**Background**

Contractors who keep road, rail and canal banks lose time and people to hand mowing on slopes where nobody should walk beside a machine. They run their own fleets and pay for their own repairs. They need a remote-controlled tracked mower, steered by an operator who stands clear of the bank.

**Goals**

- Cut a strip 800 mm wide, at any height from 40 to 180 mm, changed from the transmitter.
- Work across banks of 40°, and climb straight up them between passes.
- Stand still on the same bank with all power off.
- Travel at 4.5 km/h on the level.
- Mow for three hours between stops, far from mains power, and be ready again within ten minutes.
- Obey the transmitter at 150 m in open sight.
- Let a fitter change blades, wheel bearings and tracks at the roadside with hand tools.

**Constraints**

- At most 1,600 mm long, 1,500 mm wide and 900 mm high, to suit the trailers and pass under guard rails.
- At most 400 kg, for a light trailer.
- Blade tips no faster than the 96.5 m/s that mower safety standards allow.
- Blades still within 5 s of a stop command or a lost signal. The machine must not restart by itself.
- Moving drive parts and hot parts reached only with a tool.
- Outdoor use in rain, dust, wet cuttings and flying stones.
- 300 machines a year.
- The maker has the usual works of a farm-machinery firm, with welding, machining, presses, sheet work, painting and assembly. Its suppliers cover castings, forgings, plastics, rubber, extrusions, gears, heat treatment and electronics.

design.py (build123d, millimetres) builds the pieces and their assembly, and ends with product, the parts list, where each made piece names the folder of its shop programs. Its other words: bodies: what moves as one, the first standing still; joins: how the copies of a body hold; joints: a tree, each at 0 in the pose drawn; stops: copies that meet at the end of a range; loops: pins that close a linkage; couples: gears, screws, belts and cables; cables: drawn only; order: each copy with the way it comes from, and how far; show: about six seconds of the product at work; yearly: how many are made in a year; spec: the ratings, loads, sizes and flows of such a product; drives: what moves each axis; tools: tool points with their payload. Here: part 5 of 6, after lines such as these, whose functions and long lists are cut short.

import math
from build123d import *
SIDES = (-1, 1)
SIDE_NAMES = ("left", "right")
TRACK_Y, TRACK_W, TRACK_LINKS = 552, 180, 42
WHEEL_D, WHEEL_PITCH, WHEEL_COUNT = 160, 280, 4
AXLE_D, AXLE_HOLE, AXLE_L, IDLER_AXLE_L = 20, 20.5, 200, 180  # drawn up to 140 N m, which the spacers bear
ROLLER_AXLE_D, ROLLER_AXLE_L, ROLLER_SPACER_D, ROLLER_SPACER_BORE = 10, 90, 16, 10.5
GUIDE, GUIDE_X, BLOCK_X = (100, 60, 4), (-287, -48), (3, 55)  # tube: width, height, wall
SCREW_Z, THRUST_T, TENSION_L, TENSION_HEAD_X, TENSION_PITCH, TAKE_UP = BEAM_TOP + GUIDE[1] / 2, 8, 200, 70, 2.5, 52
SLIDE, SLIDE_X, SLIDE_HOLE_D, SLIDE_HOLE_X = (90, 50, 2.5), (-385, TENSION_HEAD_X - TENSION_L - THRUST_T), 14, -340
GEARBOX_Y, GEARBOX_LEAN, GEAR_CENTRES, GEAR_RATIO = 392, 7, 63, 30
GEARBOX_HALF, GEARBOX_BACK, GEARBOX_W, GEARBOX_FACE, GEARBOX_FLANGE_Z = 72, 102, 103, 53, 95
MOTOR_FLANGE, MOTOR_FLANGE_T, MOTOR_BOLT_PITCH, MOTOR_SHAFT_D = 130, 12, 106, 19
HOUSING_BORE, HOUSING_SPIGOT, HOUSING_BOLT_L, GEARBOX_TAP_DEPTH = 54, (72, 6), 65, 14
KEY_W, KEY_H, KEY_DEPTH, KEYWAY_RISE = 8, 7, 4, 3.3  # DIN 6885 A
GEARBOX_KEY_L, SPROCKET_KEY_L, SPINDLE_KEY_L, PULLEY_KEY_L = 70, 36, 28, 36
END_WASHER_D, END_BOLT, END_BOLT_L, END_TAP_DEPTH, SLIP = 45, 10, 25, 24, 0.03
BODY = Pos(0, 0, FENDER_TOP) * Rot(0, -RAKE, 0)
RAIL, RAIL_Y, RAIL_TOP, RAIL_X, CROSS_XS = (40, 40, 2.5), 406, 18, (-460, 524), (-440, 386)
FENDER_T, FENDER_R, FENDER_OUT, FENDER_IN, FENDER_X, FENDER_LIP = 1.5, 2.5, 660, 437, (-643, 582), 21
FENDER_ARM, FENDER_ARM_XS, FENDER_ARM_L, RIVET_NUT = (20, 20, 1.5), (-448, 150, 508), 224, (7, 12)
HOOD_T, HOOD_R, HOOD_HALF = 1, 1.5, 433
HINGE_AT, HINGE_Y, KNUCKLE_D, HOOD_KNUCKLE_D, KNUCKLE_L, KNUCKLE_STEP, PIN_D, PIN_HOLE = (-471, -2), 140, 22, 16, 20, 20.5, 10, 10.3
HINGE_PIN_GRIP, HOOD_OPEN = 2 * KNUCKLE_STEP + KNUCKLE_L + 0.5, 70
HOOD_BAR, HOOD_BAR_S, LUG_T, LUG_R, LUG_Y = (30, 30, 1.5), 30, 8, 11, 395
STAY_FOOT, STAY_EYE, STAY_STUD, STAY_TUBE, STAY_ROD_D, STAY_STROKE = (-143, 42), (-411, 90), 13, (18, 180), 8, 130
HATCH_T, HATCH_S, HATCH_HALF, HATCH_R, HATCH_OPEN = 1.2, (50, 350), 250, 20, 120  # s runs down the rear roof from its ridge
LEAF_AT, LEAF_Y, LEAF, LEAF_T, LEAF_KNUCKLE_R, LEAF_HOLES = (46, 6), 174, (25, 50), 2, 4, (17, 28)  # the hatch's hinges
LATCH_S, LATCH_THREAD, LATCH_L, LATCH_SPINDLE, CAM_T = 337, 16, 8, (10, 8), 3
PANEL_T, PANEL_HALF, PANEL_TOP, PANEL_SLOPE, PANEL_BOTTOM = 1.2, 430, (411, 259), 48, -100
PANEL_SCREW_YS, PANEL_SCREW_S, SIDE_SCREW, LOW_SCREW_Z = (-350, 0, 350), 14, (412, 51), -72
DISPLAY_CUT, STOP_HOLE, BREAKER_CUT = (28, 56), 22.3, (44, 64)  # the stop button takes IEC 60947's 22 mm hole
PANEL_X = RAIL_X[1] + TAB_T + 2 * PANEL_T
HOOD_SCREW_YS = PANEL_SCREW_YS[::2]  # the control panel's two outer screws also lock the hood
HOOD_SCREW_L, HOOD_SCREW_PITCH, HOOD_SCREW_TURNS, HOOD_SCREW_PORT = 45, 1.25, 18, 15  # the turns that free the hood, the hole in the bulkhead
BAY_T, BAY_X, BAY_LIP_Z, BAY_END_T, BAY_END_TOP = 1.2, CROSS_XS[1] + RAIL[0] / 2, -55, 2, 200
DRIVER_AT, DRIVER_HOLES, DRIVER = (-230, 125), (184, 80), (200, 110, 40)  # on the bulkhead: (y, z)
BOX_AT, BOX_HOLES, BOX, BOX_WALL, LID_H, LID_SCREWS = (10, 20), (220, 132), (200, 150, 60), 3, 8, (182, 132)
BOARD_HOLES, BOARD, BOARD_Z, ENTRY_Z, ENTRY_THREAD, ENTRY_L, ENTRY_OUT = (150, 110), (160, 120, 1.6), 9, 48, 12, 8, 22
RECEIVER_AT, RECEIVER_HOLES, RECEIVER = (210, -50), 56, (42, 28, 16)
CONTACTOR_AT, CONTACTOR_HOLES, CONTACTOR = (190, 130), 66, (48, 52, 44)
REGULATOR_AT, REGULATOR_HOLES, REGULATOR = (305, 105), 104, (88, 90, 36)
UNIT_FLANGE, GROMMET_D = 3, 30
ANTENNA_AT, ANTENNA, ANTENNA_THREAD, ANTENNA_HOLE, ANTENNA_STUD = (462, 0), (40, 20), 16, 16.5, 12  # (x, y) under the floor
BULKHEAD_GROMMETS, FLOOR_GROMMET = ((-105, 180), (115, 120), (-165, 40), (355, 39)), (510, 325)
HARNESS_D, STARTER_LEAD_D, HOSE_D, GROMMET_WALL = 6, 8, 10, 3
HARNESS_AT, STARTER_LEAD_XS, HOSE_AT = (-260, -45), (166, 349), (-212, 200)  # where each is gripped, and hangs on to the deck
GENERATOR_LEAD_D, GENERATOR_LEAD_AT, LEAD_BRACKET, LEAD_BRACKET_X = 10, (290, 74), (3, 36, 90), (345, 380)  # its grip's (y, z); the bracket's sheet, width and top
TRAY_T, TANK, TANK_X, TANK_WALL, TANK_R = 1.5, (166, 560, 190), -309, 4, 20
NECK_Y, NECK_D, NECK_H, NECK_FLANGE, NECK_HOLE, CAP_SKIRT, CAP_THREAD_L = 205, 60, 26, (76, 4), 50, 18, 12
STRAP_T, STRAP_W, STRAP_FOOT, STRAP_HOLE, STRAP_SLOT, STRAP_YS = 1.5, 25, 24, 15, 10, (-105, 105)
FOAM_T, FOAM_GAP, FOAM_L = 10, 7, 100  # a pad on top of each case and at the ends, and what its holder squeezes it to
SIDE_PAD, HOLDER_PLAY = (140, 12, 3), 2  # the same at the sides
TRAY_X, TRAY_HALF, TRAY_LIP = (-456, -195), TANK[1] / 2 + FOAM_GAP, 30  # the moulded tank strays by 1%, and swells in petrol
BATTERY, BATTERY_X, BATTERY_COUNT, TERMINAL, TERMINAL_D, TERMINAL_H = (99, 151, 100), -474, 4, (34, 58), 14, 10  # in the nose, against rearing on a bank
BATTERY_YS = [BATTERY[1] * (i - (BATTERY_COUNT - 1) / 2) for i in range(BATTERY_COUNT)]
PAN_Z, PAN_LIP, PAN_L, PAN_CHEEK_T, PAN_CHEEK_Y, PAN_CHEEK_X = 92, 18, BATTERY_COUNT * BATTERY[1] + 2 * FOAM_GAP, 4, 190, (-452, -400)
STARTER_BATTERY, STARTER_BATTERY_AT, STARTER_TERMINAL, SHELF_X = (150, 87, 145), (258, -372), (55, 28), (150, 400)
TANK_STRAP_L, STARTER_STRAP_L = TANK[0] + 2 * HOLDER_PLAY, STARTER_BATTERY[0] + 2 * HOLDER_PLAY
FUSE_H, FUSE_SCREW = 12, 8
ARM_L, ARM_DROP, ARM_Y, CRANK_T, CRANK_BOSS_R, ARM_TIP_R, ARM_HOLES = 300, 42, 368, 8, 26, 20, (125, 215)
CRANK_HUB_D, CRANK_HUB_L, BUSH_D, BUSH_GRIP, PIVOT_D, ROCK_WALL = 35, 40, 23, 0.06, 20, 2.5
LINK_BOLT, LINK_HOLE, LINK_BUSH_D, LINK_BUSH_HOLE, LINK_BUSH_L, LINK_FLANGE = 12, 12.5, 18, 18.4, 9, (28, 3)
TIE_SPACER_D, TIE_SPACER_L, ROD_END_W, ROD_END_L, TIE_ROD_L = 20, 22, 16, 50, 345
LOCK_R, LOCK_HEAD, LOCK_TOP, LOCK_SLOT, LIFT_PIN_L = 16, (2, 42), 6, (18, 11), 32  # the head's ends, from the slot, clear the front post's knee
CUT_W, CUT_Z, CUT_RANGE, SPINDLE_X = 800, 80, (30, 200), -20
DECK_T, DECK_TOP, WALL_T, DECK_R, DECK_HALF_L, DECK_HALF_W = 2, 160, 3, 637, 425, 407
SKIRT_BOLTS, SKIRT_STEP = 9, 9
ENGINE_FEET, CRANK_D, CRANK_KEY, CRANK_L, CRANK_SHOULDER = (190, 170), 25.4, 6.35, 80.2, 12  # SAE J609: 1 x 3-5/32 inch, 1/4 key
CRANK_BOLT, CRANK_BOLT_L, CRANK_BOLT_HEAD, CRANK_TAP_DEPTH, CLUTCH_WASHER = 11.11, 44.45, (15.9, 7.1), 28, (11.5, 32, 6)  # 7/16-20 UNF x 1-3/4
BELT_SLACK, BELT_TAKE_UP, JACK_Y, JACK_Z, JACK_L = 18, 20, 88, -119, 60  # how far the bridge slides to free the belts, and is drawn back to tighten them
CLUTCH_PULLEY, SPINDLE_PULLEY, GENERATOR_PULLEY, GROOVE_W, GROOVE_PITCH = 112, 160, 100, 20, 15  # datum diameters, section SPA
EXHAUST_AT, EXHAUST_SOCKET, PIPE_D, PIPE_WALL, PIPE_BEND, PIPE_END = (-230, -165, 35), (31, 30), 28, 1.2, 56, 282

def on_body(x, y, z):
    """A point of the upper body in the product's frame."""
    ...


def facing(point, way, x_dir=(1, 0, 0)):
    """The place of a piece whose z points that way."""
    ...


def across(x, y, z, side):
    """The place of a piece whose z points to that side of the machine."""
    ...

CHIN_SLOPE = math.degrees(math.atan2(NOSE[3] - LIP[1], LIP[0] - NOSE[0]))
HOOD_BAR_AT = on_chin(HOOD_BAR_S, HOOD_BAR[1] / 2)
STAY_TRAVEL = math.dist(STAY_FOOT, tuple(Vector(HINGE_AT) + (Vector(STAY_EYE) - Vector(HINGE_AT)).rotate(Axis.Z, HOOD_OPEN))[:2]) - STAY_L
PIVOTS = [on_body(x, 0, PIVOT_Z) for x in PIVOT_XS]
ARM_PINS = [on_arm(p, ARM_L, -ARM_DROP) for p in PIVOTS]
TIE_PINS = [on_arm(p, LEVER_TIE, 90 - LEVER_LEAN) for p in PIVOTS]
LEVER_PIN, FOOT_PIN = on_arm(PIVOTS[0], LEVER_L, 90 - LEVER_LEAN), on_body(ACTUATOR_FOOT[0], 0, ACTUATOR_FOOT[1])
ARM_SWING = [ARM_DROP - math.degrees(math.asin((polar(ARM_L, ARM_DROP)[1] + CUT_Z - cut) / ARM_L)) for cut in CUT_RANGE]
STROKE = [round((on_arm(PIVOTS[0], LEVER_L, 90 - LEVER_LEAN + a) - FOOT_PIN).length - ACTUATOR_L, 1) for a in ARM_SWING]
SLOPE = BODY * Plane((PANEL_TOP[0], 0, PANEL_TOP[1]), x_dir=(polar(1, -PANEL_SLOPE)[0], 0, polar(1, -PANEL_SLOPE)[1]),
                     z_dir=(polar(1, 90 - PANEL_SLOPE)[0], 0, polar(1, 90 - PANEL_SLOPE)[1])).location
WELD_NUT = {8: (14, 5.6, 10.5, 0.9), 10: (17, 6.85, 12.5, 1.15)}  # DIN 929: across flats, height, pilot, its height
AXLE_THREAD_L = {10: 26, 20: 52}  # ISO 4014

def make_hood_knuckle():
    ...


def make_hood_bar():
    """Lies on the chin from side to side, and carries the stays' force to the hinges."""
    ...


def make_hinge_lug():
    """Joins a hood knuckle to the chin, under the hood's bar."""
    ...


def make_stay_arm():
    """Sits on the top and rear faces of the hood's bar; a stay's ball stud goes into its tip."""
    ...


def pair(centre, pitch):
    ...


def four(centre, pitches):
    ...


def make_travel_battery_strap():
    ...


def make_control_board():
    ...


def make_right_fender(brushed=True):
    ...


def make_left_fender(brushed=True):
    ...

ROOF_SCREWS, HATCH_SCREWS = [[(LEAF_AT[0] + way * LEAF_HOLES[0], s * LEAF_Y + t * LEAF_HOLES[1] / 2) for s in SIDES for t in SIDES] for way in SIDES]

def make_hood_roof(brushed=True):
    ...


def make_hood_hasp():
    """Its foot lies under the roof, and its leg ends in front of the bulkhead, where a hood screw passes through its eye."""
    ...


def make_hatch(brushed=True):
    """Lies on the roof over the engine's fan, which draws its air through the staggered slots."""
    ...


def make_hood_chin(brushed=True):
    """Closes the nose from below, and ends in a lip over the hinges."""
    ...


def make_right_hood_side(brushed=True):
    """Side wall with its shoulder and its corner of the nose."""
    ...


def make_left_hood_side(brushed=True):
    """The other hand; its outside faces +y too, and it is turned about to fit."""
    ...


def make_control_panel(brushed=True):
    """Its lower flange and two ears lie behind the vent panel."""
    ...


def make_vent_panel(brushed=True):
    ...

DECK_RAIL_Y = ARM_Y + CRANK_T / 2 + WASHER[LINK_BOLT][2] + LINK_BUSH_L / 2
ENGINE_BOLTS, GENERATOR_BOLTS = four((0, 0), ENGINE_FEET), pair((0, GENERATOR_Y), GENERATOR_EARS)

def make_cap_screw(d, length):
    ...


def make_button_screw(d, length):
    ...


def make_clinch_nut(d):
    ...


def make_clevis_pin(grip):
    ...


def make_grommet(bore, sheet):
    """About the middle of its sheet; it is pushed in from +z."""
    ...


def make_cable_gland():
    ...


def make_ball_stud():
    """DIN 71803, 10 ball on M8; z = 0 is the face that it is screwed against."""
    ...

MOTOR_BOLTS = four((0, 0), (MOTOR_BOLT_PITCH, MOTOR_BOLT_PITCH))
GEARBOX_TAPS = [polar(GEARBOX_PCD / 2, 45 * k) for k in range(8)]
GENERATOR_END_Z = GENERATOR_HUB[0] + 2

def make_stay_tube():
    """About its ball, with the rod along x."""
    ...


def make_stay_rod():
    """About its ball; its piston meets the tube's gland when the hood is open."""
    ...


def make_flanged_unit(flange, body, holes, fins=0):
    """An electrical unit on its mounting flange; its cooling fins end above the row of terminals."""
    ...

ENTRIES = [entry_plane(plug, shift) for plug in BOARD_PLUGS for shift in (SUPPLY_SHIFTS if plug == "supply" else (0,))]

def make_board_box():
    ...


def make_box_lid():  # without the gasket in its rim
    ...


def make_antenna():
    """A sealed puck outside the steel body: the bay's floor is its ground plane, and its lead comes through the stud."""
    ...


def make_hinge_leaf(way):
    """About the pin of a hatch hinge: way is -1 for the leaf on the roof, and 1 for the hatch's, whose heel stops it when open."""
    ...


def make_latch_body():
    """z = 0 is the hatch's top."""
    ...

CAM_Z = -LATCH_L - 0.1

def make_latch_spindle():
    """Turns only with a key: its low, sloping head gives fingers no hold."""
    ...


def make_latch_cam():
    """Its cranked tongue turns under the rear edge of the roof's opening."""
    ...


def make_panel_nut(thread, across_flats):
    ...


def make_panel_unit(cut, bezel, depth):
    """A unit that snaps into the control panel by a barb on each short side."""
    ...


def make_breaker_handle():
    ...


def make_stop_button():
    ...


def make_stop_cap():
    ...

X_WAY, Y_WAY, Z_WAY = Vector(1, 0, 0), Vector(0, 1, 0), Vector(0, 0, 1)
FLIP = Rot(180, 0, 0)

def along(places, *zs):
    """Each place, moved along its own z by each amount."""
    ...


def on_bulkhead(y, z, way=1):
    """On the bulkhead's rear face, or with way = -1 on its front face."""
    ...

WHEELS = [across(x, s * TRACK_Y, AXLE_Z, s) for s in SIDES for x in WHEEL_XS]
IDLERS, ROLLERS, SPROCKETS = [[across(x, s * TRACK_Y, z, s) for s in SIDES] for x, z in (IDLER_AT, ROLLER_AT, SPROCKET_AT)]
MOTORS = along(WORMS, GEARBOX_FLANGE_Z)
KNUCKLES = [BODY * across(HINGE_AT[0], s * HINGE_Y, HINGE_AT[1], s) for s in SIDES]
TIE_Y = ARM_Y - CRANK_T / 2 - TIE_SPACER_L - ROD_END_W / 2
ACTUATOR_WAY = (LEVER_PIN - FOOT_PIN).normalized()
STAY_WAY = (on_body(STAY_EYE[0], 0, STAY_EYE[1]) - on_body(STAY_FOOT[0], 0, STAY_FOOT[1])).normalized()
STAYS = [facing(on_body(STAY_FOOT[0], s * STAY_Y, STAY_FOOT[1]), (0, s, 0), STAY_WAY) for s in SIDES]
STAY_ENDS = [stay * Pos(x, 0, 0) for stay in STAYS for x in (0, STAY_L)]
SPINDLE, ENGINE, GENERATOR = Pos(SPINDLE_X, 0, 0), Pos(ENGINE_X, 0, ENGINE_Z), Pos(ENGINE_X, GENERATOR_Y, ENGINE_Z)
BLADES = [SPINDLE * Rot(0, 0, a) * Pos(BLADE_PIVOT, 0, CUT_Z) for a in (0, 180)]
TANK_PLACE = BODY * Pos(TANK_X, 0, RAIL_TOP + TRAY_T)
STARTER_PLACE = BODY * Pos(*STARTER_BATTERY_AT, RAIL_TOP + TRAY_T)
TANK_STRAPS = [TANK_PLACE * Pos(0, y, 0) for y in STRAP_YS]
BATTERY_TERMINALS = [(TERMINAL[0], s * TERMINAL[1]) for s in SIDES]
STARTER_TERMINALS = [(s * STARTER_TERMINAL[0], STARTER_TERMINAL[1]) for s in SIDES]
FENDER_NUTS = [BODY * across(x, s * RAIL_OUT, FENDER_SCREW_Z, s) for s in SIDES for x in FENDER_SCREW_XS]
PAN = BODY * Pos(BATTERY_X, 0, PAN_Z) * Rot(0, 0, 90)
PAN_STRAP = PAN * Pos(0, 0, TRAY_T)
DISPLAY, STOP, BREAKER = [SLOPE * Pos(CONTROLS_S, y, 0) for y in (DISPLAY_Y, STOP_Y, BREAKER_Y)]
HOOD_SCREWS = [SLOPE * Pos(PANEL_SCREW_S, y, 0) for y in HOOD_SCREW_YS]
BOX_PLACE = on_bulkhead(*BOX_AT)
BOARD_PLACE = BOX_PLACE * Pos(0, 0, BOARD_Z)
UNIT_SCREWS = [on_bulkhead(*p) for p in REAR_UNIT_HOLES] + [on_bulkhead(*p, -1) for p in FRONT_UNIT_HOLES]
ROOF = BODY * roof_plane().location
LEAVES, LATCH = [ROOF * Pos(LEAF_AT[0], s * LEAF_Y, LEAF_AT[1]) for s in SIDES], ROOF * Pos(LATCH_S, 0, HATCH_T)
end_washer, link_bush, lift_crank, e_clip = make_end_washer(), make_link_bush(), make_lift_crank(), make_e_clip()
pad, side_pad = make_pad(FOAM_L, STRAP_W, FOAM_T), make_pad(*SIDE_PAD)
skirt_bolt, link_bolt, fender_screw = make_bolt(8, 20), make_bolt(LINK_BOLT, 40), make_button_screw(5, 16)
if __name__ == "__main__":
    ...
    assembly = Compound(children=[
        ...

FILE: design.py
        PAN_STRAP * make_travel_battery_strap(),  # Travel battery strap-1
        STARTER_PLACE * Pos(0, 0, STARTER_BATTERY[2] + FOAM_GAP) * pad,  # Strap pad-1
        *[PAN_STRAP * Pos(y, 0, BATTERY[2] + FOAM_GAP) * pad for y in BATTERY_YS],  # Strap pad
        *[place * pad for place in along(TANK_STRAPS, TANK[2] + FOAM_GAP)],  # Strap pad
        *[PAN_STRAP * facing((s * PAN_L / 2, 0, BATTERY[2] / 2 + 3), (s, 0, 0), (0, 0, 1)) * pad for s in SIDES],  # End pad
        *[TANK_PLACE * across(0, s * TRAY_HALF, TRAY_LIP - TRAY_T - STRAP_W / 2, s) * pad for s in SIDES],  # End pad
        *[PAN * across(y, s * (BATTERY[0] / 2 + HOLDER_PLAY), PAN_LIP - SIDE_PAD[1] / 2, s) * side_pad for y in BATTERY_YS for s in SIDES],  # Side pad
        *[place * facing((s * TANK_STRAP_L / 2, 0, TANK[2] / 2), (s, 0, 0), (0, 0, 1)) * side_pad for place in TANK_STRAPS for s in SIDES],  # Side pad
        BODY * Pos(*ANTENNA_AT, PANEL_BOTTOM) * FLIP * make_antenna(),  # Antenna-1
        BODY * Pos(*ANTENNA_AT, PANEL_BOTTOM + BAY_T) * make_panel_nut(ANTENNA_THREAD, 19),  # Antenna nut-1
        on_bulkhead(*DRIVER_AT) * make_flanged_unit(DRIVER[:2], (DRIVER[0] - 36, *DRIVER[1:]), four((0, 0), DRIVER_HOLES), 13),  # Motor driver-1
        on_bulkhead(*CONTACTOR_AT) * make_flanged_unit((80, 36), CONTACTOR, pair((0, 0), CONTACTOR_HOLES)),  # Contactor-1
        on_bulkhead(*RECEIVER_AT) * make_flanged_unit((68, 28), RECEIVER, pair((0, 0), RECEIVER_HOLES)),  # Radio receiver-1
        on_bulkhead(*REGULATOR_AT, -1) * Rot(0, 0, 180) * make_flanged_unit((118, 90), REGULATOR, pair((0, 0), REGULATOR_HOLES), 7),  # Charge regulator-1
        *[place * make_cap_screw(5, 8) for place in along(UNIT_SCREWS, UNIT_FLANGE)],  # Unit screw, nylon patch
        *[place * FLIP * make_clinch_nut(5) for place in along(UNIT_SCREWS, -BAY_T)],  # Bulkhead clinch nut
        BOX_PLACE * make_board_box(),  # Board box-1
        BOARD_PLACE * make_control_board(),  # Control board-1
        *[BOARD_PLACE * Pos(*p, BOARD[2]) * make_button_screw(3, 8) for p in four((0, 0), BOARD_HOLES)],  # Board screw, nylon patch
        *[BOX_PLACE * entry.location * make_cable_gland() for entry in ENTRIES],  # Cable gland
        BOX_PLACE * Pos(0, 0, BOX[2]) * make_box_lid(),  # Box lid-1
        *[BOX_PLACE * Pos(*p, BOX[2] + LID_H) * fender_screw for p in four((0, 0), LID_SCREWS)],  # Lid screw, nylon patch
        *[on_bulkhead(*p) * Pos(0, 0, -BAY_T / 2) * make_grommet(GROMMET_D - 2 * GROMMET_WALL, BAY_T) for p in BULKHEAD_GROMMETS],  # Grommet
        *[BODY * Pos(FLOOR_GROMMET[0], s * FLOOR_GROMMET[1], PANEL_BOTTOM + BAY_T / 2) * make_grommet(GROMMET_D - 2 * GROMMET_WALL, BAY_T) for s in SIDES],  # Grommet
        on_bulkhead(*HARNESS_AT) * Pos(0, 0, -BAY_T / 2) * make_grommet(HARNESS_D, BAY_T),  # Harness relief grommet-1
        *[BODY * Pos(x, STARTER_BATTERY_AT[1] + STARTER_TERMINAL[1], RAIL_TOP + TRAY_T / 2) * make_grommet(STARTER_LEAD_D, TRAY_T) for x in STARTER_LEAD_XS],  # Starter lead relief grommet
        BODY * Pos(*HOSE_AT, RAIL_TOP + TRAY_T / 2) * make_grommet(HOSE_D, TRAY_T),  # Hose relief grommet-1
        BODY * facing((LEAD_BRACKET_X[0] + LEAD_BRACKET[0] / 2, *GENERATOR_LEAD_AT), (-1, 0, 0), (0, 1, 0)) * make_grommet(GENERATOR_LEAD_D, LEAD_BRACKET[0]),  # Generator lead relief grommet-1
        # Covers
        BODY * make_left_fender(),  # Left fender-1
        BODY * make_right_fender(),  # Right fender-1
        *[place * fender_screw for place in along(FENDER_NUTS, FENDER_T)],  # Fender screw, thread lock
        BODY * make_control_panel(),  # Control panel-1
        BODY * make_vent_panel(),  # Vent panel-1
        *[place * make_button_screw(8, HOOD_SCREW_L) for place in HOOD_SCREWS],  # Hood screw, nylon patch
        SLOPE * Pos(PANEL_SCREW_S, PANEL_SCREW_YS[1], 0) * make_button_screw(8, 12),  # Panel screw, nylon patch-1
        *[BODY * facing((PANEL_X, y, z), (1, 0, 0), (0, 1, 0)) * make_button_screw(8, 12) for y, z in (*pair((0, SIDE_SCREW[1]), 2 * SIDE_SCREW[0]), (0, LOW_SCREW_Z))],  # Panel screw, nylon patch
        DISPLAY * make_panel_unit(DISPLAY_CUT, (35, 63, 3), 24),  # Charge display-1
        BREAKER * make_panel_unit(BREAKER_CUT, (54, 76, 4), 55),  # Main breaker-1
        BREAKER * Pos(0, 0, 3) * make_breaker_handle(),  # Breaker handle-1
        STOP * make_stop_button(),  # Emergency stop button-1
        STOP * Pos(0, 0, 5) * make_stop_cap(),  # Stop button cap-1
        STOP * Pos(0, 0, -PANEL_T) * FLIP * make_panel_nut(22, 27),  # Stop button nut-1
        BODY * make_hood_roof(),  # Hood roof-1
        BODY * make_hood_chin(),  # Hood chin-1
        BODY * Rot(0, 0, 180) * make_left_hood_side(),  # Left hood side-1
        BODY * make_right_hood_side(),  # Right hood side-1
        *[BODY * Pos(0, y, 0) * make_hood_hasp() for y in HOOD_SCREW_YS],  # Hood hasp
        *[place * make_hood_knuckle() for place in along(KNUCKLES, -KNUCKLE_L / 2)],  # Hood knuckle
        *[BODY * Pos(0, s * HINGE_Y, 0) * make_hinge_lug() for s in SIDES],  # Hinge lug
        BODY * Pos(HOOD_BAR_AT[0], -HOOD_HALF, HOOD_BAR_AT[1]) * Rot(0, CHIN_SLOPE, 0) * Rot(0, 0, 90) * make_hood_bar(),  # Hood bar-1
        *[BODY * Pos(0, s * LUG_Y, 0) * make_stay_arm() for s in SIDES],  # Stay arm
        *[place * make_stay_tube() for place in STAYS],  # Stay tube
        *[place * make_stay_rod() for place in STAY_ENDS[1::2]],  # Stay rod
        *[place * make_ball_stud() for place in along(STAY_ENDS, -STAY_STUD)],  # Stay stud
        *[place * make_clevis_pin(HINGE_PIN_GRIP) for place in along(KNUCKLES, KNUCKLE_STEP + KNUCKLE_L / 2)],  # Hinge pin
        *[place * Rot(0, 0, 180) * e_clip for place in along(KNUCKLES, KNUCKLE_STEP + KNUCKLE_L / 2 - HINGE_PIN_GRIP - 1)],  # Hinge clip
        ROOF * make_hatch(),  # Hatch-1
        *[place * make_hinge_leaf(-1) for place in LEAVES],  # Roof leaf
        *[place * make_hinge_leaf(1) for place in LEAVES],  # Hatch leaf
        *[ROOF * Pos(*p, z + LEAF_T) * make_button_screw(5, 8) for z, holes in ((0, ROOF_SCREWS), (HATCH_T, HATCH_SCREWS)) for p in holes],  # Leaf screw, nylon patch
        *[ROOF * Pos(*p, z) * FLIP * make_clinch_nut(5) for z, holes in ((-HOOD_T, ROOF_SCREWS), (0, HATCH_SCREWS)) for p in holes],  # Leaf clinch nut
        LATCH * make_latch_body(),  # Latch body-1
        LATCH * make_latch_spindle(),  # Latch spindle-1
        LATCH * Pos(0, 0, -HATCH_T) * FLIP * make_panel_nut(LATCH_THREAD, 19),  # Latch nut-1
        LATCH * make_latch_cam(),  # Latch cam-1
        LATCH * Pos(0, 0, CAM_Z - CAM_T) * FLIP * make_button_screw(5, 6),  # Cam screw, nylon patch-1
    ])


# ================================================================ The product

def copies(name, *numbers):
    return [f"{name}-{n}" for n in numbers]


def first(name, count):
    return copies(name, *range(1, count + 1))


def one_of_each(number, *names):
    return [f"{name}-{number}" for name in names]


def station(count):
    """Gives the copies that belong to the station of a number, where each station has so many."""
    return lambda name, number: copies(name, *range(count * (number - 1) + 1, count * number + 1))


two, three, five = station(2), station(3), station(5)


def made(material, finish, *names):
    return {name: {"folder": name.lower().replace(" ", "_"), "material": material, "finish": finish} for name in names}


def bought(what, finish, material, grams, **more):
    return {"bought": what, "finish": finish, "material": material, "grams": grams, **more}


def standard(what, finish="zinc steel"):
    return {"bought": what, "finish": finish}


def tapped(d, mouths, way, depth, pitch=None):
    pitch = pitch or {3: 0.5, 5: 0.8, 6: 1, 8: 1.25, 10: 1.5, CRANK_BOLT: 1.27, 12: 1.75, LATCH_THREAD: 1, 20: 2.5, 22: 1, NECK_D: 4}[d]
    return [{"male": False, "d": d, "pitch": pitch, "from": list(Vector(m)), "to": list(Vector(m) + Vector(way) * depth)} for m in mouths]


def screwed(d, start, length):
    """An outside thread that runs down from z = start."""
    return [{**thread, "male": True} for thread in tapped(d, [(0, 0, start)], -Z_WAY, length)]


BLACK, GREY, ZINC, ALUMINIUM, RUBBER, PLASTIC = "black paint", "#8b8d8f paint", "zinc steel", "aluminium", "black rubber", "black plastic"
S235, S355, DC01, C45 = "mild steel S235", "structural steel S355", "steel DC01", "steel C45"
GEARBOX_UNIT = f"worm gearbox NMRV 063, 1:{GEAR_RATIO}, 25 hollow output"
MOTOR_UNIT = "brushless motor 48 V 1600 W 3200 rpm with Hall sensors, fan and spring-applied brake 6 N m, 48 V 18 W"
ENGINE_UNIT = "petrol engine 608 cc 13.5 kW at 3200 rpm, vertical shaft, with 12 V starter, 16 A charge coil, pulse fuel pump and spark-arresting silencer"
CLUTCH_UNIT = f"electromagnetic blade clutch 110 N m, 12 V 50 W, with spring-applied brake 8 N m and pulley SPA {CLUTCH_PULLEY} x 3, bore 25.4 keyed"
HINGE_UNIT = f"stainless hinge {2 * LEAF[0]} x {LEAF[1]} with a stop at {HATCH_OPEN} degrees"
LATCH_UNIT = f"cam latch M{LATCH_THREAD} with friction spring, for a 5 mm hexagon key"
GENERATOR_UNIT, ROD_END_UNIT = "permanent-magnet generator 48 V 2500 W", "rod end ISO 12240-4 K, M12 female"
ACTUATOR_UNIT = "linear actuator 12 V 50 W 2500 N, 85 stroke, 255 closed, self-locking lead screw, limit switches and potentiometer"
STAY_UNIT = f"friction stay 150 N, {STAY_STROKE} stroke, 18 tube, with ball studs M8"
BREAKER_UNIT, STOP_UNIT = "two-pole DC circuit breaker switch 80 V 100 A, snap-in", "emergency stop button 22 mm, latching, normally closed, 24 V 10 A"

pieces = {
    **made(S235, BLACK, "Cross rail", "Front bar", "Bar cheek", "Front post", "Middle post", "Rear post", "Post knee", "Post pad", "Lift hanger",
           "Actuator plate", "Actuator lug", "Stay lug", "Fender arm", "Panel tab", "Panel bar", "Beam web", "Gusset", "Inner gusset", "Guide tube", "Tension block",
           "Block plate", "Roller bracket", "Slide tube", "Slide plate", "Fork cheek", "Rock tube", "Deck top", "Deck rim", "Deck side", "Deck rail",
           "Deck rib", "Rear rib", "Spindle plate", "Engine bearer", "Pan cheek", "Skirt strip", "Frame knuckle", "Sprocket washer", "Lead bracket", "Lift lock"),
    **made(S355, BLACK, "Side rail", "Track beam", "Drive plate", "Fork back", "Lift crank", "Crank hub", "Engine bridge", "Bridge web", "Generator outrigger", "Clutch stop",
           "Blade carrier", "Left fender", "Right fender"),
    **made(DC01, BLACK, "Bay", "Bay end", "Tank tray", "Battery shelf", "Battery pan", "Travel battery strap", "Tank strap", "Battery strap", "Vent panel"),
    **made(DC01, GREY, "Hood roof", "Hood chin", "Left hood side", "Right hood side", "Hatch", "Control panel"),
    **made(S355, ZINC, "Wheel hub", "Wheel disc"),
    **made(S235, ZINC, "Wheel bearing spacer", "Wheel spacer", "Idler bearing spacer", "Idler spacer", "Roller bearing spacer", "Roller spacer", "Tie spacer", "End washer"),
    **made(C45, ZINC, "Pivot pin", "Link bush", "Blade hub"),
    **made("alloy steel 42CrMo4", "blackened steel", "Sprocket shaft", "Spindle", "Blade bush"),
    **made("stainless steel 304", "stainless steel", "Tail pipe", "Pipe bracket"),
    **made("aluminium 6061-T6", ALUMINIUM, "Drive housing", "Spindle housing"),
    **made("ductile iron", BLACK, "Sprocket", "Idler"),
    **made("PA6", "#e8e3cf plastic", "Carrier roller"),
    **made("wear steel 450 HB", "steel", "Blade"),
    **made("rubber EPDM", RUBBER, "Skirt"),
    **made("HDPE", PLASTIC, "Fuel tank"),
    **made("FR4", "green plastic", "Control board"),
    **made(S235, GREY, "Hood knuckle", "Hinge lug", "Hood bar", "Stay arm", "Hood hasp"),

    "Track": bought(f"rubber track {TRACK_W} x 72 x {TRACK_LINKS} with steel links and cords", RUBBER, "rubber NR", 17000),
    "Gearbox case": bought(GEARBOX_UNIT, ALUMINIUM, "aluminium A380", 3000, threads=[
        t for s in SIDES for t in tapped(8, [(x, s * GEARBOX_FACE, z) for x, z in GEARBOX_TAPS], (0, -s, 0), GEARBOX_TAP_DEPTH)]),
    "Worm wheel": bought(GEARBOX_UNIT, "steel", "phosphor bronze", 1650),
    "Worm": bought(GEARBOX_UNIT, "steel", "case-hardening steel 16MnCr5", 680),
    "Gearbox output bearing": bought(GEARBOX_UNIT, "steel", "bearing steel 100Cr6", 240),
    "Gearbox seal": bought(GEARBOX_UNIT, RUBBER, "rubber NBR", 20),
    "Worm foot bearing": bought(GEARBOX_UNIT, "steel", "bearing steel 100Cr6", 110),
    "Worm head bearing": bought(GEARBOX_UNIT, "steel", "bearing steel 100Cr6", 150),
    "Motor housing": bought(MOTOR_UNIT, ALUMINIUM, "aluminium 6063-T6", 1750, threads=tapped(8, MOTOR_BOLTS, Z_WAY, MOTOR_FLANGE_T)),
    "Motor stator": bought(MOTOR_UNIT, "copper", "electrical steel M270-35A", 2100),
    "Motor rotor": bought(MOTOR_UNIT, "steel", C45, 1700),
    "Motor brake": bought(MOTOR_UNIT, "blackened steel", S235, 850),
    "Brake disc": bought(MOTOR_UNIT, "steel", "phenolic laminate", 60),
    "Motor bearing": bought(MOTOR_UNIT, "steel", "bearing steel 100Cr6", 70),
    "Motor cowl": bought(MOTOR_UNIT, PLASTIC, "PP", 90),
    "Cowl screw": bought(MOTOR_UNIT, ZINC, S235, 1),
    "Motor gland": bought(MOTOR_UNIT, PLASTIC, "PA6", 8),
    "Drive bearing outer ring": bought("ball bearing 6206-2RS", "steel", "bearing steel 100Cr6", 130),
    "Drive bearing inner ring": bought("ball bearing 6206-2RS", "steel", "bearing steel 100Cr6", 70),
    "Engine block": bought(ENGINE_UNIT, ALUMINIUM, "aluminium A380", 17000, threads=tapped(10, ENGINE_BOLTS, Z_WAY, 30)),
    "Engine crankshaft": bought(ENGINE_UNIT, "steel", "ductile iron", 12000, threads=tapped(CRANK_BOLT, [(0, 0, -CRANK_L)], Z_WAY, CRANK_TAP_DEPTH)),
    "Engine shroud": bought(ENGINE_UNIT, PLASTIC, "PP-GF30", 1800),
    "Engine silencer": bought(ENGINE_UNIT, BLACK, DC01, 1900),
    "Engine starter": bought(ENGINE_UNIT, BLACK, S235, 1800),
    "Fuel pump": bought(ENGINE_UNIT, ALUMINIUM, "aluminium A380", 90),
    "Pipe clamp": bought(f"stainless exhaust band clamp {EXHAUST_SOCKET[0]} with its screw", "stainless steel", "stainless steel 304", 35),
    "Clutch field": bought(CLUTCH_UNIT, ZINC, S235, 1700),
    "Clutch pulley": bought(CLUTCH_UNIT, "blackened steel", C45, 3300),
    "Clutch washer": bought("hardened crankshaft washer 7/16 x 1-1/4 x 1/4 inch", ZINC, C45, 33),
    "Clutch bolt, thread lock": bought("hexagon bolt 7/16-20 UNF x 1-3/4, grade 8", ZINC, "bolt steel 23MnB4", 46, threads=screwed(CRANK_BOLT, 0, CRANK_BOLT_L)),
    "Generator bolt": bought("cup square bolt ISO 8678 M8x30, 8.8", ZINC, "bolt steel 23MnB4", 17, threads=screwed(8, -4, 26)),
    "Generator stator": bought(GENERATOR_UNIT, ALUMINIUM, "aluminium 6063-T6", 3600),
    "Generator rotor": bought(GENERATOR_UNIT, "steel", C45, 2200, threads=tapped(END_BOLT, [(0, 0, GENERATOR_END_Z)], Z_WAY, END_TAP_DEPTH)),
    "Spindle pulley": bought(f"V-belt pulley SPA {SPINDLE_PULLEY} x 3, bore 25 keyed", "blackened steel", "cast iron", 2700),
    "Engine pulley": bought(f"V-belt pulley SPA {GENERATOR_PULLEY} x 1, bore 25.4 keyed", "blackened steel", "cast iron", 720),
    "Generator pulley": bought(f"V-belt pulley SPA {GENERATOR_PULLEY} x 1, bore 19 keyed", "blackened steel", "cast iron", 750),
    "Cutter belt": bought("cogged wedge belt XPA 757, one of a matched set of three", RUBBER, "rubber CR", 80),  # 5.9 kW each on these pulleys
    "Generator belt": bought("cogged wedge belt XPA 757", RUBBER, "rubber CR", 80),
    "Actuator case": bought(ACTUATOR_UNIT, ALUMINIUM, "aluminium 6063-T6", 1100),
    "Actuator rod": bought(ACTUATOR_UNIT, "stainless steel", "stainless steel 304", 300),
    "Stay tube": bought(STAY_UNIT, BLACK, S235, 130),
    "Stay rod": bought(STAY_UNIT, "chrome", C45, 90),
    "Stay stud": bought(STAY_UNIT, ZINC, C45, 12, threads=screwed(8, 0, LUG_T)),
    **{name: bought(f"hexagon bolt ISO 4014 M{d}x{length}, 8.8", finish, "bolt steel 23MnB4", grams, threads=screwed(d, AXLE_THREAD_L[d] - length, AXLE_THREAD_L[d]))
       for name, d, length, finish, grams in (("Wheel axle", AXLE_D, AXLE_L, ZINC, 555), ("Idler axle", AXLE_D, IDLER_AXLE_L, "blackened steel", 505),
                                              ("Roller axle", ROLLER_AXLE_D, ROLLER_AXLE_L, ZINC, 66))},
    "Rivet nut": bought("blind rivet nut M5, reduced head, for a 7 hole", ZINC, "cold-heading steel C10C", 2, threads=tapped(5, [(0, 0, -RIVET_NUT[1])], Z_WAY, RIVET_NUT[1] / 2)),
    "Rod end": bought(ROD_END_UNIT, ZINC, C45, 85, threads=tapped(LINK_BOLT, [(ROD_END_L, 0, 0)], -X_WAY, 24)),
    "Rod end ball": bought(ROD_END_UNIT, "steel", "bearing steel 100Cr6", 28),
    "Pivot bush": bought(f"PTFE-lined plain bush {PIVOT_D} x {BUSH_D} x {CRANK_HUB_L}", "steel", "phosphor bronze", 30),
    "Shaft washer": bought("heavy washer DIN 7349 for M16", ZINC, S235, 48),
    "Blade washer": bought("heavy washer DIN 7349 for M12", ZINC, S235, 27),
    "Actuator pin": bought("clevis pin 10 x 26 with groove", ZINC, C45, 20),
    "Lift pin": bought(f"locking pin {PIN_D} x {LIFT_PIN_L} with a sprung ring {CRANK_T} under its head", "stainless steel", "stainless steel 304", 44),
    "Hinge pin": bought("clevis pin 10 x 66 with groove", ZINC, C45, 45),
    **{name: bought(f"parallel key DIN 6885 A {KEY_W} x {KEY_H} x {length}", "steel", C45, round(0.42 * length))
       for name, length in (("Gearbox key", GEARBOX_KEY_L), ("Sprocket key", SPROCKET_KEY_L), ("Spindle key", SPINDLE_KEY_L), ("Pulley key", PULLEY_KEY_L))},
    "Filler neck": bought(f"spin-weld filler neck {NECK_D} x 4", PLASTIC, "HDPE", 35, threads=screwed(NECK_D, NECK_H - CAP_SKIRT + CAP_THREAD_L, CAP_THREAD_L)),
    "Filler cap": bought(f"vented screw fuel cap {NECK_D} x 4 with gasket and roll-over valve", PLASTIC, "HDPE", 60, threads=tapped(NECK_D, [(0, 0, -CAP_SKIRT)], Z_WAY, CAP_THREAD_L)),
    "Tank outlet": bought("push-in tank outlet with shut-off tap, for 6 hose", PLASTIC, "rubber NBR", 25),
    "Fuel pick-up": bought("weighted fuel pick-up with strainer, for 6 hose", "brass", "brass C360", 35),
    "Travel battery": bought("sealed lead-acid battery 12 V 14 Ah", PLASTIC, "ABS", 4300, threads=tapped(6, [(*BATTERY_TERMINALS[1], BATTERY[2])], Z_WAY, TERMINAL_H)),
    "Starter battery": bought("sealed starter battery 12 V 12 Ah 200 A", PLASTIC, "PP", 4000, threads=tapped(6, [(*STARTER_TERMINALS[0], STARTER_BATTERY[2])], Z_WAY, TERMINAL_H)),
    **{name: bought(f"battery terminal fuse {amps} A 58 V with its M6 bolt", "#b3161b plastic", "PA6", 15, threads=screwed(6, 0, FUSE_SCREW))
       for name, amps in (("Terminal fuse", 25), ("Travel fuse", 150))},
    **{name: bought(f"self-adhesive EPDM foam strip {FOAM_L} x {STRAP_W} x {FOAM_T}", RUBBER, "foam", 4) for name in ("Strap pad", "End pad")},
    "Side pad": bought("self-adhesive EPDM foam strip {} x {} x {}".format(*SIDE_PAD), RUBBER, "foam", 1),
    "Motor driver": bought("two-channel brushless motor driver 48 V, 2 x 70 A peak, with two brake outputs and a battery-current limit that falls with the voltage, potted", "black anodised aluminium", "aluminium 6063-T6", 1100),
    "Contactor": bought("sealed DC contactor 80 V 150 A, coil 12 V 6 W", PLASTIC, "PA6-GF30", 350),
    "Radio receiver": bought("sealed radio receiver 2.4 GHz, 10 channels, serial output, 5 V 0.3 W, with fail-safe", PLASTIC, "ABS", 20),
    "Antenna": bought(f"through-hole puck antenna 2.4 GHz, IP67, with M{ANTENNA_THREAD} x 1 stud, gasket and coaxial lead", PLASTIC, "PC", 40, threads=screwed(ANTENNA_THREAD, 0, ANTENNA_STUD)),
    "Antenna nut": bought(f"serrated panel nut M{ANTENNA_THREAD} x 1", ZINC, "brass C360", 4, threads=tapped(ANTENNA_THREAD, [(0, 0, 0)], Z_WAY, 4)),
    "Charge regulator": bought("three-phase rectifier-regulator 48 V 55 A with 150 A battery shunt: charge limited to 4 A, temperature compensated", ALUMINIUM, "aluminium A380", 600),
    "Board box": bought(f"flanged enclosure IP66 {BOX[0]} x {BOX[1]} x {BOX[2] + LID_H} with brass inserts and {len(ENTRIES)} threaded entries", "grey plastic", "PC", 330, threads=[
        *tapped(3, [(*p, BOARD_Z) for p in four((0, 0), BOARD_HOLES)], -Z_WAY, 7.5), *tapped(5, [(*p, BOX[2]) for p in four((0, 0), LID_SCREWS)], -Z_WAY, 12),
        *[t for entry in ENTRIES for t in tapped(ENTRY_THREAD, [entry.origin], -entry.z_dir, ENTRY_L, 1.5)]]),
    "Box lid": bought(f"gasketed lid for the enclosure {BOX[0]} x {BOX[1]}", "grey plastic", "PC", 130),
    "Roof leaf": bought(HINGE_UNIT, "stainless steel", "stainless steel 304", 34),
    "Hatch leaf": bought(HINGE_UNIT, "stainless steel", "stainless steel 304", 24),
    "Latch body": bought(LATCH_UNIT, "chrome", "zinc", 16, threads=screwed(LATCH_THREAD, 0, LATCH_L)),
    "Latch spindle": bought(LATCH_UNIT, "chrome", "zinc", 9, threads=tapped(5, [(0, 0, CAM_Z - CAM_T + 0.2)], Z_WAY, 7.8)),
    "Latch nut": bought(f"panel nut M{LATCH_THREAD} x 1", ZINC, "brass C360", 4, threads=tapped(LATCH_THREAD, [(0, 0, 0)], Z_WAY, 4)),
    "Latch cam": bought("cranked cam 32 long, 6 offset, for a cam latch", ZINC, S235, 18),
    "Charge display": bought("battery gauge 48 V 0.5 W, snap-in", "#d5d8d6 plastic", "ABS", 30),
    "Main breaker": bought(BREAKER_UNIT, PLASTIC, "PA6", 160),
    "Breaker handle": bought(BREAKER_UNIT, "#b3161b plastic", "PA6", 8),
    "Emergency stop button": bought(STOP_UNIT, "chrome", "PA6", 60, threads=screwed(22, 0, 14)),
    "Stop button cap": bought(STOP_UNIT, "#b3161b plastic", "PA6", 8),
    "Stop button nut": bought("panel nut M22 x 1", ZINC, "brass C360", 8, threads=tapped(22, [(0, 0, 0)], Z_WAY, 4)),
    **{name: bought(f"projection weld nut DIN 929 M{d}", BLACK, "cold-heading steel C10C", grams, threads=tapped(d, [(0, 0, 0)], Z_WAY, WELD_NUT[d][1]))
       for name, d, grams in (("Panel weld nut", 8, 5), ("Deck weld nut", 10, 10), ("Bridge weld nut", 10, 10))},
    "Grommet": bought(f"rubber grommet for a {GROMMET_D} hole", RUBBER, "rubber EPDM", 3),
    **{f"{name} relief grommet": bought(f"strain-relief grommet that grips {d} mm, for a {d + 2 * GROMMET_WALL} hole", RUBBER, "rubber NBR", 2)
       for name, d in (("Harness", HARNESS_D), ("Clutch lead", HARNESS_D), ("Starter lead", STARTER_LEAD_D), ("Hose", HOSE_D), ("Generator lead", GENERATOR_LEAD_D))},

    **{f"{name} bearing {ring} ring": standard(f"BEARING {size} 2RS", "steel") for name, size in (("Wheel", 6204), ("Roller", 6200), ("Spindle", 6205)) for ring in ("inner", "outer")},
    **{name: standard(what) for what, names in {
        f"ISO4017 M20x{TENSION_L}": ["Tension screw"], "ISO4017 M12x65": ["Tie bolt"], "ISO4017 M12x40": ["Link bolt"], "ISO10642 M12x40": ["Blade bolt"],
        f"ISO4017 M10x{JACK_L}": ["Jack screw, nylon patch"], "ISO4017 M10x25": ["End bolt, thread lock", "Engine bolt, thread lock", "Bridge bolt, thread lock"],
        "ISO4017 M10x20": ["Carrier bolt, thread lock"], "ISO4017 M10x16": ["Pipe bolt, thread lock"],
        "ISO4017 M8x20": ["Skirt bolt", "Fork bolt", "Motor bolt, thread lock", "Spindle housing bolt, thread lock"], f"ROD M12x{TIE_ROD_L}": ["Tie rod"],
        "ISO4762 M6x14": ["Pivot screw, thread lock"], "ISO4762 M5x8": ["Unit screw, nylon patch"],
        f"ISO7380 M8x{HOOD_SCREW_L}": ["Hood screw, nylon patch"],  # threaded and patched up to its head
        "ISO7380 M8x12": ["Panel screw, nylon patch"], "ISO7380 M6x10": ["Strap screw, thread lock"],
        "ISO7380 M5x16": ["Fender screw, thread lock", "Lid screw, nylon patch"], "ISO7380 M5x8": ["Leaf screw, nylon patch"],
        "ISO7380 M5x6": ["Cam screw, nylon patch"], "ISO7045 M3x8": ["Board screw, nylon patch"],
        "ISO4035 M20": ["Tension jam nut"], "ISO4035 M12": ["Tie jam nut"],
        "ISO7040 M20": ["Wheel lock nut"], "ISO7040 M16": ["Shaft lock nut"], "ISO7040 M12": ["Tie lock nut", "Link lock nut"],
        "ISO7040 M10": ["Roller lock nut"], "ISO7040 M8": ["Skirt lock nut", "Fork lock nut", "Generator lock nut"],
        "ISO7089 M20": ["Axle washer"], "ISO7089 M12": ["Link washer"], "ISO7089 M10": ["Bridge washer"], "ISO7089 M8": ["Generator washer", "Fork washer"],
        "CLINCH M6": ["Tray clinch nut"], "CLINCH M5": ["Bulkhead clinch nut", "Leaf clinch nut"],
        "DIN6799 8": ["Actuator clip", "Hinge clip"]}.items() for name in names},
    "Cable gland": standard(f"GLAND M{ENTRY_THREAD}", PLASTIC),
    **{name: standard(what, "blackened steel") for name, what in (
        ("Tension weld nut", "ISO4032 M20"), ("Idler lock nut", "ISO7040 M20"),
        ("Sprocket screw, thread lock", "ISO4762 M10x25"), ("Housing screw, thread lock", f"ISO4762 M8x{HOUSING_BOLT_L}"))},
}

# ---- What moves as one, and the joints
LINK_SET = ("Link washer", "Link bolt", "Link lock nut")
CRANK_SET = ("Lift crank", "Crank hub", "Pivot bush", "Tie bolt", "Tie spacer", "Rod end ball", "Tie lock nut", "Link bush", *LINK_SET)
END_SET = ("End washer", "End bolt, thread lock")
ENGINE_PARTS = one_of_each(1, "Engine block", "Engine shroud", "Engine silencer", "Engine starter", "Fuel pump")
HOOD_SHEETS = one_of_each(1, "Hood roof", "Hood chin", "Left hood side", "Right hood side")
HOOD_UNLOCKED = {f"{side} hood screw": 360 * HOOD_SCREW_TURNS for side in SIDE_NAMES}  # out of the hasps, and still in the panel bar's threads
ACROSS, DOWNWARD = [0, -1, 0], [0, 0, -1]
BODY_UP, BODY_REAR = Plane(BODY).z_dir, Plane(BODY).x_dir


def hinge(name, on, at, axis=ACROSS, moves=None, **more):
    return {"name": name, "type": "hinge", "on": on, "moves": moves or name, "at": list(Vector(at)), "axis": list(axis), **more}


def pin(a, b, at):
    return {"between": [a, b], "at": list(at), "axis": ACROSS}


bodies = {
    "frame": first("Side rail", 2),
    "front cranks": ["Rock tube-1", *one_of_each(1, *CRANK_SET), *one_of_each(2, *CRANK_SET), *copies("Actuator pin", 2, 4), *copies("Actuator clip", 2, 4)],
    "deck": [*one_of_each(1, "Deck top", "Rear rib", "Spindle plate", "Spindle housing", "Engine bridge", "Bridge web", "Generator outrigger", "Clutch stop", "Clutch field",
                          "Clutch lead relief grommet", "Tail pipe", "Pipe bracket", "Pipe clamp", "Pipe bolt, thread lock", "Generator stator", "Generator belt"), *ENGINE_PARTS,
             *[c for name in ("Deck rim", "Deck side", "Deck rail", "Deck rib", "Engine bearer", "Skirt", "Skirt strip", "Spindle bearing outer ring", "Jack screw, nylon patch",
                              "Generator bolt", "Generator washer", "Generator lock nut") for c in first(name, 2)],
             *[c for name in ("Deck weld nut", "Spindle housing bolt, thread lock", "Bridge washer", "Bridge bolt, thread lock", "Engine bolt, thread lock") for c in first(name, 4)],
             *first("Bridge weld nut", 3), *first("Cutter belt", 3), *first("Skirt bolt", 2 * SKIRT_BOLTS), *first("Skirt lock nut", 2 * SKIRT_BOLTS)],
    "cutter": [*one_of_each(1, "Spindle", "Blade hub", "Blade carrier", "Spindle pulley", "Spindle key", "Pulley key"), *first("Spindle bearing inner ring", 2),
               *first("Blade bush", 2), *first("Blade bolt", 2), *first("Carrier bolt, thread lock", 4), *one_of_each(3, *END_SET), *one_of_each(4, *END_SET),
               *first("Blade washer", 2), *copies("Link lock nut", 5, 6)],
    "crankshaft": one_of_each(1, "Engine crankshaft", "Engine pulley", "Clutch pulley", "Clutch washer", "Clutch bolt, thread lock"),
    "generator": ["Generator rotor-1", "Generator pulley-1", *one_of_each(5, *END_SET)],
    "blade 1": ["Blade-1"], "blade 2": ["Blade-2"],
    "hood": [*HOOD_SHEETS, "Hood bar-1", *first("Hood knuckle", 2), *first("Hinge lug", 2), *first("Stay arm", 2), *first("Hood hasp", 2), *copies("Stay stud", 2, 4),
             *first("Roof leaf", 2), *first("Leaf screw, nylon patch", 4), *first("Leaf clinch nut", 4)],
    "hatch": [*one_of_each(1, "Hatch", "Latch body", "Latch nut"), *first("Hatch leaf", 2), *first("Leaf screw, nylon patch", 8)[4:], *first("Leaf clinch nut", 8)[4:]],
    "latch": one_of_each(1, "Latch spindle", "Latch cam", "Cam screw, nylon patch"),
}
joints = [
    hinge("front cranks", "frame", PIVOTS[0], range=[round(a, 1) for a in ARM_SWING]),
    hinge("deck", "front cranks", ARM_PINS[0], range=[-round(a, 1) for a in ARM_SWING[::-1]]),
    hinge("cutter", "deck", (SPINDLE_X, 0, DECK_TOP), DOWNWARD),
    hinge("crankshaft", "deck", ENGINE.position, DOWNWARD),
    hinge("generator", "deck", GENERATOR.position, DOWNWARD),
    *[hinge(f"blade {n}", "cutter", place.position, DOWNWARD, holds_by="load") for n, place in enumerate(BLADES, 1)],  # they fly out, and give way to a stone
    hinge("hood", "frame", on_body(HINGE_AT[0], 0, HINGE_AT[1]), range=[0, HOOD_OPEN], holds_by=one_of_each(1, "Stay tube", "Stay rod"), after=HOOD_UNLOCKED),
    hinge("hatch", "hood", LEAVES[0].position, range=[0, HATCH_OPEN], after={"latch": 90}, holds_by="hand"),
    hinge("latch", "hatch", LATCH.position, Plane(LATCH).z_dir, holds_by=one_of_each(1, "Latch body", "Latch spindle")),
]
couples = [
    {"follows": "crankshaft", "drive": "cutter", "between": ["Clutch pulley-1", "Spindle pulley-1"], "belt": "Cutter belt-1"},  # with the clutch in
    {"follows": "generator", "drive": "crankshaft", "between": ["Generator pulley-1", "Engine pulley-1"], "belt": "Generator belt-1"},
]
stops = [{"joint": "hood", "at": 0, "between": ["Left hood side-1", "Left fender-1"]}, {"joint": "hood", "at": HOOD_OPEN, "between": one_of_each(1, "Stay rod", "Stay tube")},
         {"joint": "hatch", "at": 0, "between": ["Hatch-1", "Hood roof-1"]}, {"joint": "hatch", "at": HATCH_OPEN, "between": ["Hatch leaf-1", "Roof leaf-1"]}]
# 40 N m x 160 / 112, less the belts' loss. With the clutch's coil dead the engine runs free, and the brake stops the cutter's 0.18 kg m2 in under 4 s
drives = [{"joint": "cutter", "by": ["Engine block-1", "Engine crankshaft-1"], "rated": 52, "peak": 56, "speed": 13440, "brake": True}]
loops, TENSION_TURN = [], 360 * TAKE_UP / TENSION_PITCH

for n, (side, s) in enumerate(zip(SIDE_NAMES, SIDES), 1):
    sprocket_body, stations = f"{side} sprocket", range(WHEEL_COUNT * (n - 1) + 1, WHEEL_COUNT * n + 1)
    idler_station = 2 * WHEEL_COUNT + n
    bodies[sprocket_body] = one_of_each(n, "Sprocket", "Sprocket shaft", "Gearbox key", "Sprocket key", "Sprocket washer", "Sprocket screw, thread lock",
                                        "Shaft washer", "Shaft lock nut", "Worm wheel", "Drive bearing inner ring")
    bodies[f"{side} motor"] = one_of_each(n, "Motor rotor", "Brake disc", "Worm")
    bodies[f"{side} slide"] = [*one_of_each(n, "Slide tube", "Slide plate", "Fork back", "Fork bolt", "Fork washer", "Fork lock nut", "Idler axle", "Idler lock nut", "Idler bearing spacer"),
                               f"Axle washer-{idler_station}", *two("Fork cheek", n), *two("Idler spacer", n), *two("Wheel bearing inner ring", idler_station)]
    bodies[f"{side} tension screw"] = [f"Tension screw-{n}"]
    bodies[f"{side} hood screw"] = [f"Hood screw, nylon patch-{n}"]
    bodies[f"{side} stay"], bodies[f"{side} stay rod"] = [f"Stay tube-{n}"], [f"Stay rod-{n}"]
    bodies[f"{side} idler"] = [f"Idler-{n}", *two("Wheel bearing outer ring", idler_station)]
    bodies[f"{side} roller"] = [f"Carrier roller-{n}", *two("Roller bearing outer ring", n)]
    bodies[f"{side} rear crank"] = one_of_each(n + 2, *CRANK_SET)
    bodies[f"{side} tie rod"] = [f"Tie rod-{n}", *two("Rod end", n), *two("Tie jam nut", n)]
    bodies[f"{side} actuator"], bodies[f"{side} actuator rod"] = [f"Actuator case-{n}"], [f"Actuator rod-{n}"]
    screw_at = [SLIDE_X[1], s * TRACK_Y, SCREW_Z]
    joints += [
        hinge(sprocket_body, "frame", SPROCKETS[n - 1].position),
        hinge(f"{side} motor", "frame", MOTORS[n - 1].position, Plane(MOTORS[n - 1]).z_dir),
        {"name": f"{side} tension", "type": "screw", "on": "frame", "moves": f"{side} tension screw", "at": screw_at, "axis": [1, 0, 0],
         "pitch": TENSION_PITCH, "range": [0, 360 * (BLOCK_X[0] - SLIDE_X[1] - THRUST_T) / TENSION_PITCH], "comes_out": True},
        {"name": f"{side} slide", "type": "slide", "on": "frame", "moves": f"{side} slide", "at": screw_at, "axis": [1, 0, 0], "range": [0, TAKE_UP],
         "after": {f"{side} tension": TENSION_TURN}, "holds_by": one_of_each(n, "Tension screw", "Slide plate")},
        hinge(f"{side} idler", f"{side} slide", IDLERS[n - 1].position),
        hinge(f"{side} roller", "frame", ROLLERS[n - 1].position),
        hinge(f"{side} rear crank", "frame", PIVOTS[1] + Y_WAY * s * ARM_Y, range=[round(a, 1) for a in ARM_SWING]),
        hinge(f"{side} tie rod", "front cranks", TIE_PINS[0] + Y_WAY * s * TIE_Y, range=[-round(a, 1) for a in ARM_SWING[::-1]]),  # on balls
        hinge(f"{side} actuator", "frame", FOOT_PIN + Y_WAY * s * ARM_Y, range=[-6, 6]),
        {"name": f"{side} lift", "type": "slide", "on": f"{side} actuator", "moves": f"{side} actuator rod", "at": list(LEVER_PIN + Y_WAY * s * ARM_Y),
         "axis": list(ACTUATOR_WAY), "range": STROKE, "holds_by": one_of_each(n, "Actuator case", "Actuator rod")},
        hinge(f"{side} stay", "frame", STAYS[n - 1].position, range=[-5, 5]),  # on balls
        {"name": f"{side} stay rod", "type": "slide", "on": f"{side} stay", "moves": f"{side} stay rod", "at": list(STAYS[n - 1].position),
         "axis": list(STAY_WAY), "range": [0, STAY_TRAVEL], "holds_by": one_of_each(n, "Stay tube", "Stay rod")},
        {"name": f"{side} hood screw", "type": "screw", "on": "frame", "moves": f"{side} hood screw", "at": list(HOOD_SCREWS[n - 1].position),
         "axis": list(Plane(SLOPE).z_dir), "pitch": HOOD_SCREW_PITCH, "range": [0, 360 * HOOD_SCREW_L / HOOD_SCREW_PITCH], "comes_out": True},
    ]
    loops += [pin("deck", f"{side} rear crank", ARM_PINS[1] + Y_WAY * s * DECK_RAIL_Y), pin(f"{side} tie rod", f"{side} rear crank", TIE_PINS[1] + Y_WAY * s * TIE_Y),
              pin(f"{side} actuator rod", "front cranks", LEVER_PIN + Y_WAY * s * ARM_Y), pin(f"{side} stay rod", "hood", STAY_ENDS[2 * n - 1].position)]
    stops += [{"joint": f"{side} slide", "at": 0, "between": one_of_each(n, "Idler", "Track")},
              {"joint": f"{side} slide", "at": TAKE_UP, "between": one_of_each(n, "Slide plate", "Tension screw")}]
    couples.append({"follows": f"{side} motor", "drive": sprocket_body, "ratio": GEAR_RATIO, "between": one_of_each(n, "Worm", "Worm wheel"), "unit": True})
    on_track = {f"{side} idler": f"Idler-{n}", f"{side} roller": f"Carrier roller-{n}"}
    for place, k in enumerate(stations, 1):
        wheel = f"{side} road wheel {place}"
        bodies[wheel] = [f"Wheel hub-{k}", *two("Wheel disc", k), *two("Wheel bearing outer ring", k)]
        joints.append(hinge(wheel, "frame", WHEELS[k - 1].position))
        on_track[wheel] = f"Wheel disc-{2 * k}"
    couples += [{"follows": wheel, "drive": sprocket_body, "between": [copy, f"Sprocket-{n}"], "belt": f"Track-{n}"} for wheel, copy in on_track.items()]
    # 4.8 N m (8.4 at the driver's limit) x 30 x 0.77. The worm does not lock itself; the motor's brake holds 6 x 30 = 180 N m, where 45 degrees ask 143
    drives.append({"joint": sprocket_body, "by": one_of_each(n, "Motor stator", "Motor rotor"), "rated": 110, "peak": 195, "speed": 640, "brake": True})

# The lift is one axis: both actuators hang on the same two relays and push the same rock shaft. The rating is that of one alone,
# and the brake is its self-locking lead screw
drives.append({"joint": "left lift", "by": one_of_each(1, "Actuator case", "Actuator rod"), "rated": 2500, "peak": 3000, "speed": 5, "brake": True})


# ---- Joins
def joined(how, base, *others):
    return [[other, base, how] for other in others]


joins = [
    *joined("weld", "Cross rail-1", *first("Side rail", 2), *first("Bar cheek", 2), *first("Frame knuckle", 4), "Tank tray-1"),
    *joined("weld", "Cross rail-2", *first("Side rail", 2), "Bay-1", "Battery shelf-1", "Lead bracket-1"),
    *joined("weld", "Front bar-1", *first("Bar cheek", 2)),
    *joined("weld", "Side rail-1", "Battery shelf-1", "Lift lock-1"),
    *joined("weld", "Bay-1", *first("Bay end", 2), "Panel bar-1", "Panel weld nut-1"),
    *[[cheek, other, "weld"] for cheek in first("Pan cheek", 2) for other in ("Tank tray-1", "Battery pan-1")],
    *joined("press", "Tank tray-1", *first("Tray clinch nut", 4)),
    *joined("press", "Battery shelf-1", *copies("Tray clinch nut", 5, 6)),
    *joined("press", "Battery pan-1", *copies("Tray clinch nut", 7, 8)),
    *joined("press", "Bay-1", *first("Bulkhead clinch nut", len(UNIT_SCREWS))),
    *joined("snap", "Bay-1", *first("Grommet", len(BULKHEAD_GROMMETS) + 2), "Harness relief grommet-1"),
    *joined("snap", "Battery shelf-1", *first("Starter lead relief grommet", 2)),
    *joined("snap", "Tank tray-1", "Hose relief grommet-1"),
    *joined("snap", "Lead bracket-1", "Generator lead relief grommet-1"),
    *joined("snap", "Lift lock-1", "Lift pin-1"),
    *joined("glue", "Battery strap-1", "Strap pad-1"),

    *joined("glue", "Travel battery strap-1", *first("Strap pad", BATTERY_COUNT + 1)[1:], *first("End pad", 2)),
    *joined("glue", "Battery pan-1", *first("Side pad", 2 * BATTERY_COUNT)),
    *joined("glue", "Tank tray-1", *two("End pad", 2)),
    *[join for n in (1, 2) for join in joined("glue", f"Tank strap-{n}", f"Strap pad-{BATTERY_COUNT + 1 + n}", *two("Side pad", BATTERY_COUNT + n))],
    *joined("weld", "Rock tube-1", *first("Crank hub", 2)),
    *joined("weld", "Deck top-1", *first("Deck rim", 2), *first("Deck side", 2), *first("Deck rail", 2), *first("Deck rib", 2), *first("Deck weld nut", 4),
            *first("Engine bearer", 2), "Rear rib-1", "Spindle plate-1"),
    *[[rib, other, "weld"] for rib in first("Deck rib", 2) for other in (*first("Deck rail", 2), "Spindle plate-1")],
    *[[bearer, rib, "weld"] for bearer in first("Engine bearer", 2) for rib in ("Deck rib-2", "Rear rib-1")],
    *joined("weld", "Engine bridge-1", "Bridge web-1", "Generator outrigger-1", "Clutch stop-1"),
    *joined("weld", "Bridge web-1", *first("Bridge weld nut", 3)),
    *joined("snap", "Bridge web-1", "Clutch lead relief grommet-1"),
    *joined("weld", "Tail pipe-1", "Pipe bracket-1"),
    *joined("clamp", "Engine silencer-1", "Pipe clamp-1"),
    *joined("press", "Spindle housing-1", "Spindle bearing outer ring-2"),
    *joined("press", "Spindle-1", *first("Spindle bearing inner ring", 2)),
    *joined("snap", "Fuel tank-1", "Tank outlet-1"),
    *joined("weld", "Fuel tank-1", "Filler neck-1"),  # spin weld
    *joined("snap", "Control panel-1", "Charge display-1", "Main breaker-1"),
    *joined("weld", "Hood roof-1", *HOOD_SHEETS[1:]),
    *joined("weld", "Hood roof-1", *first("Hood hasp", 2)),  # two spot welds each, dressed flush outside
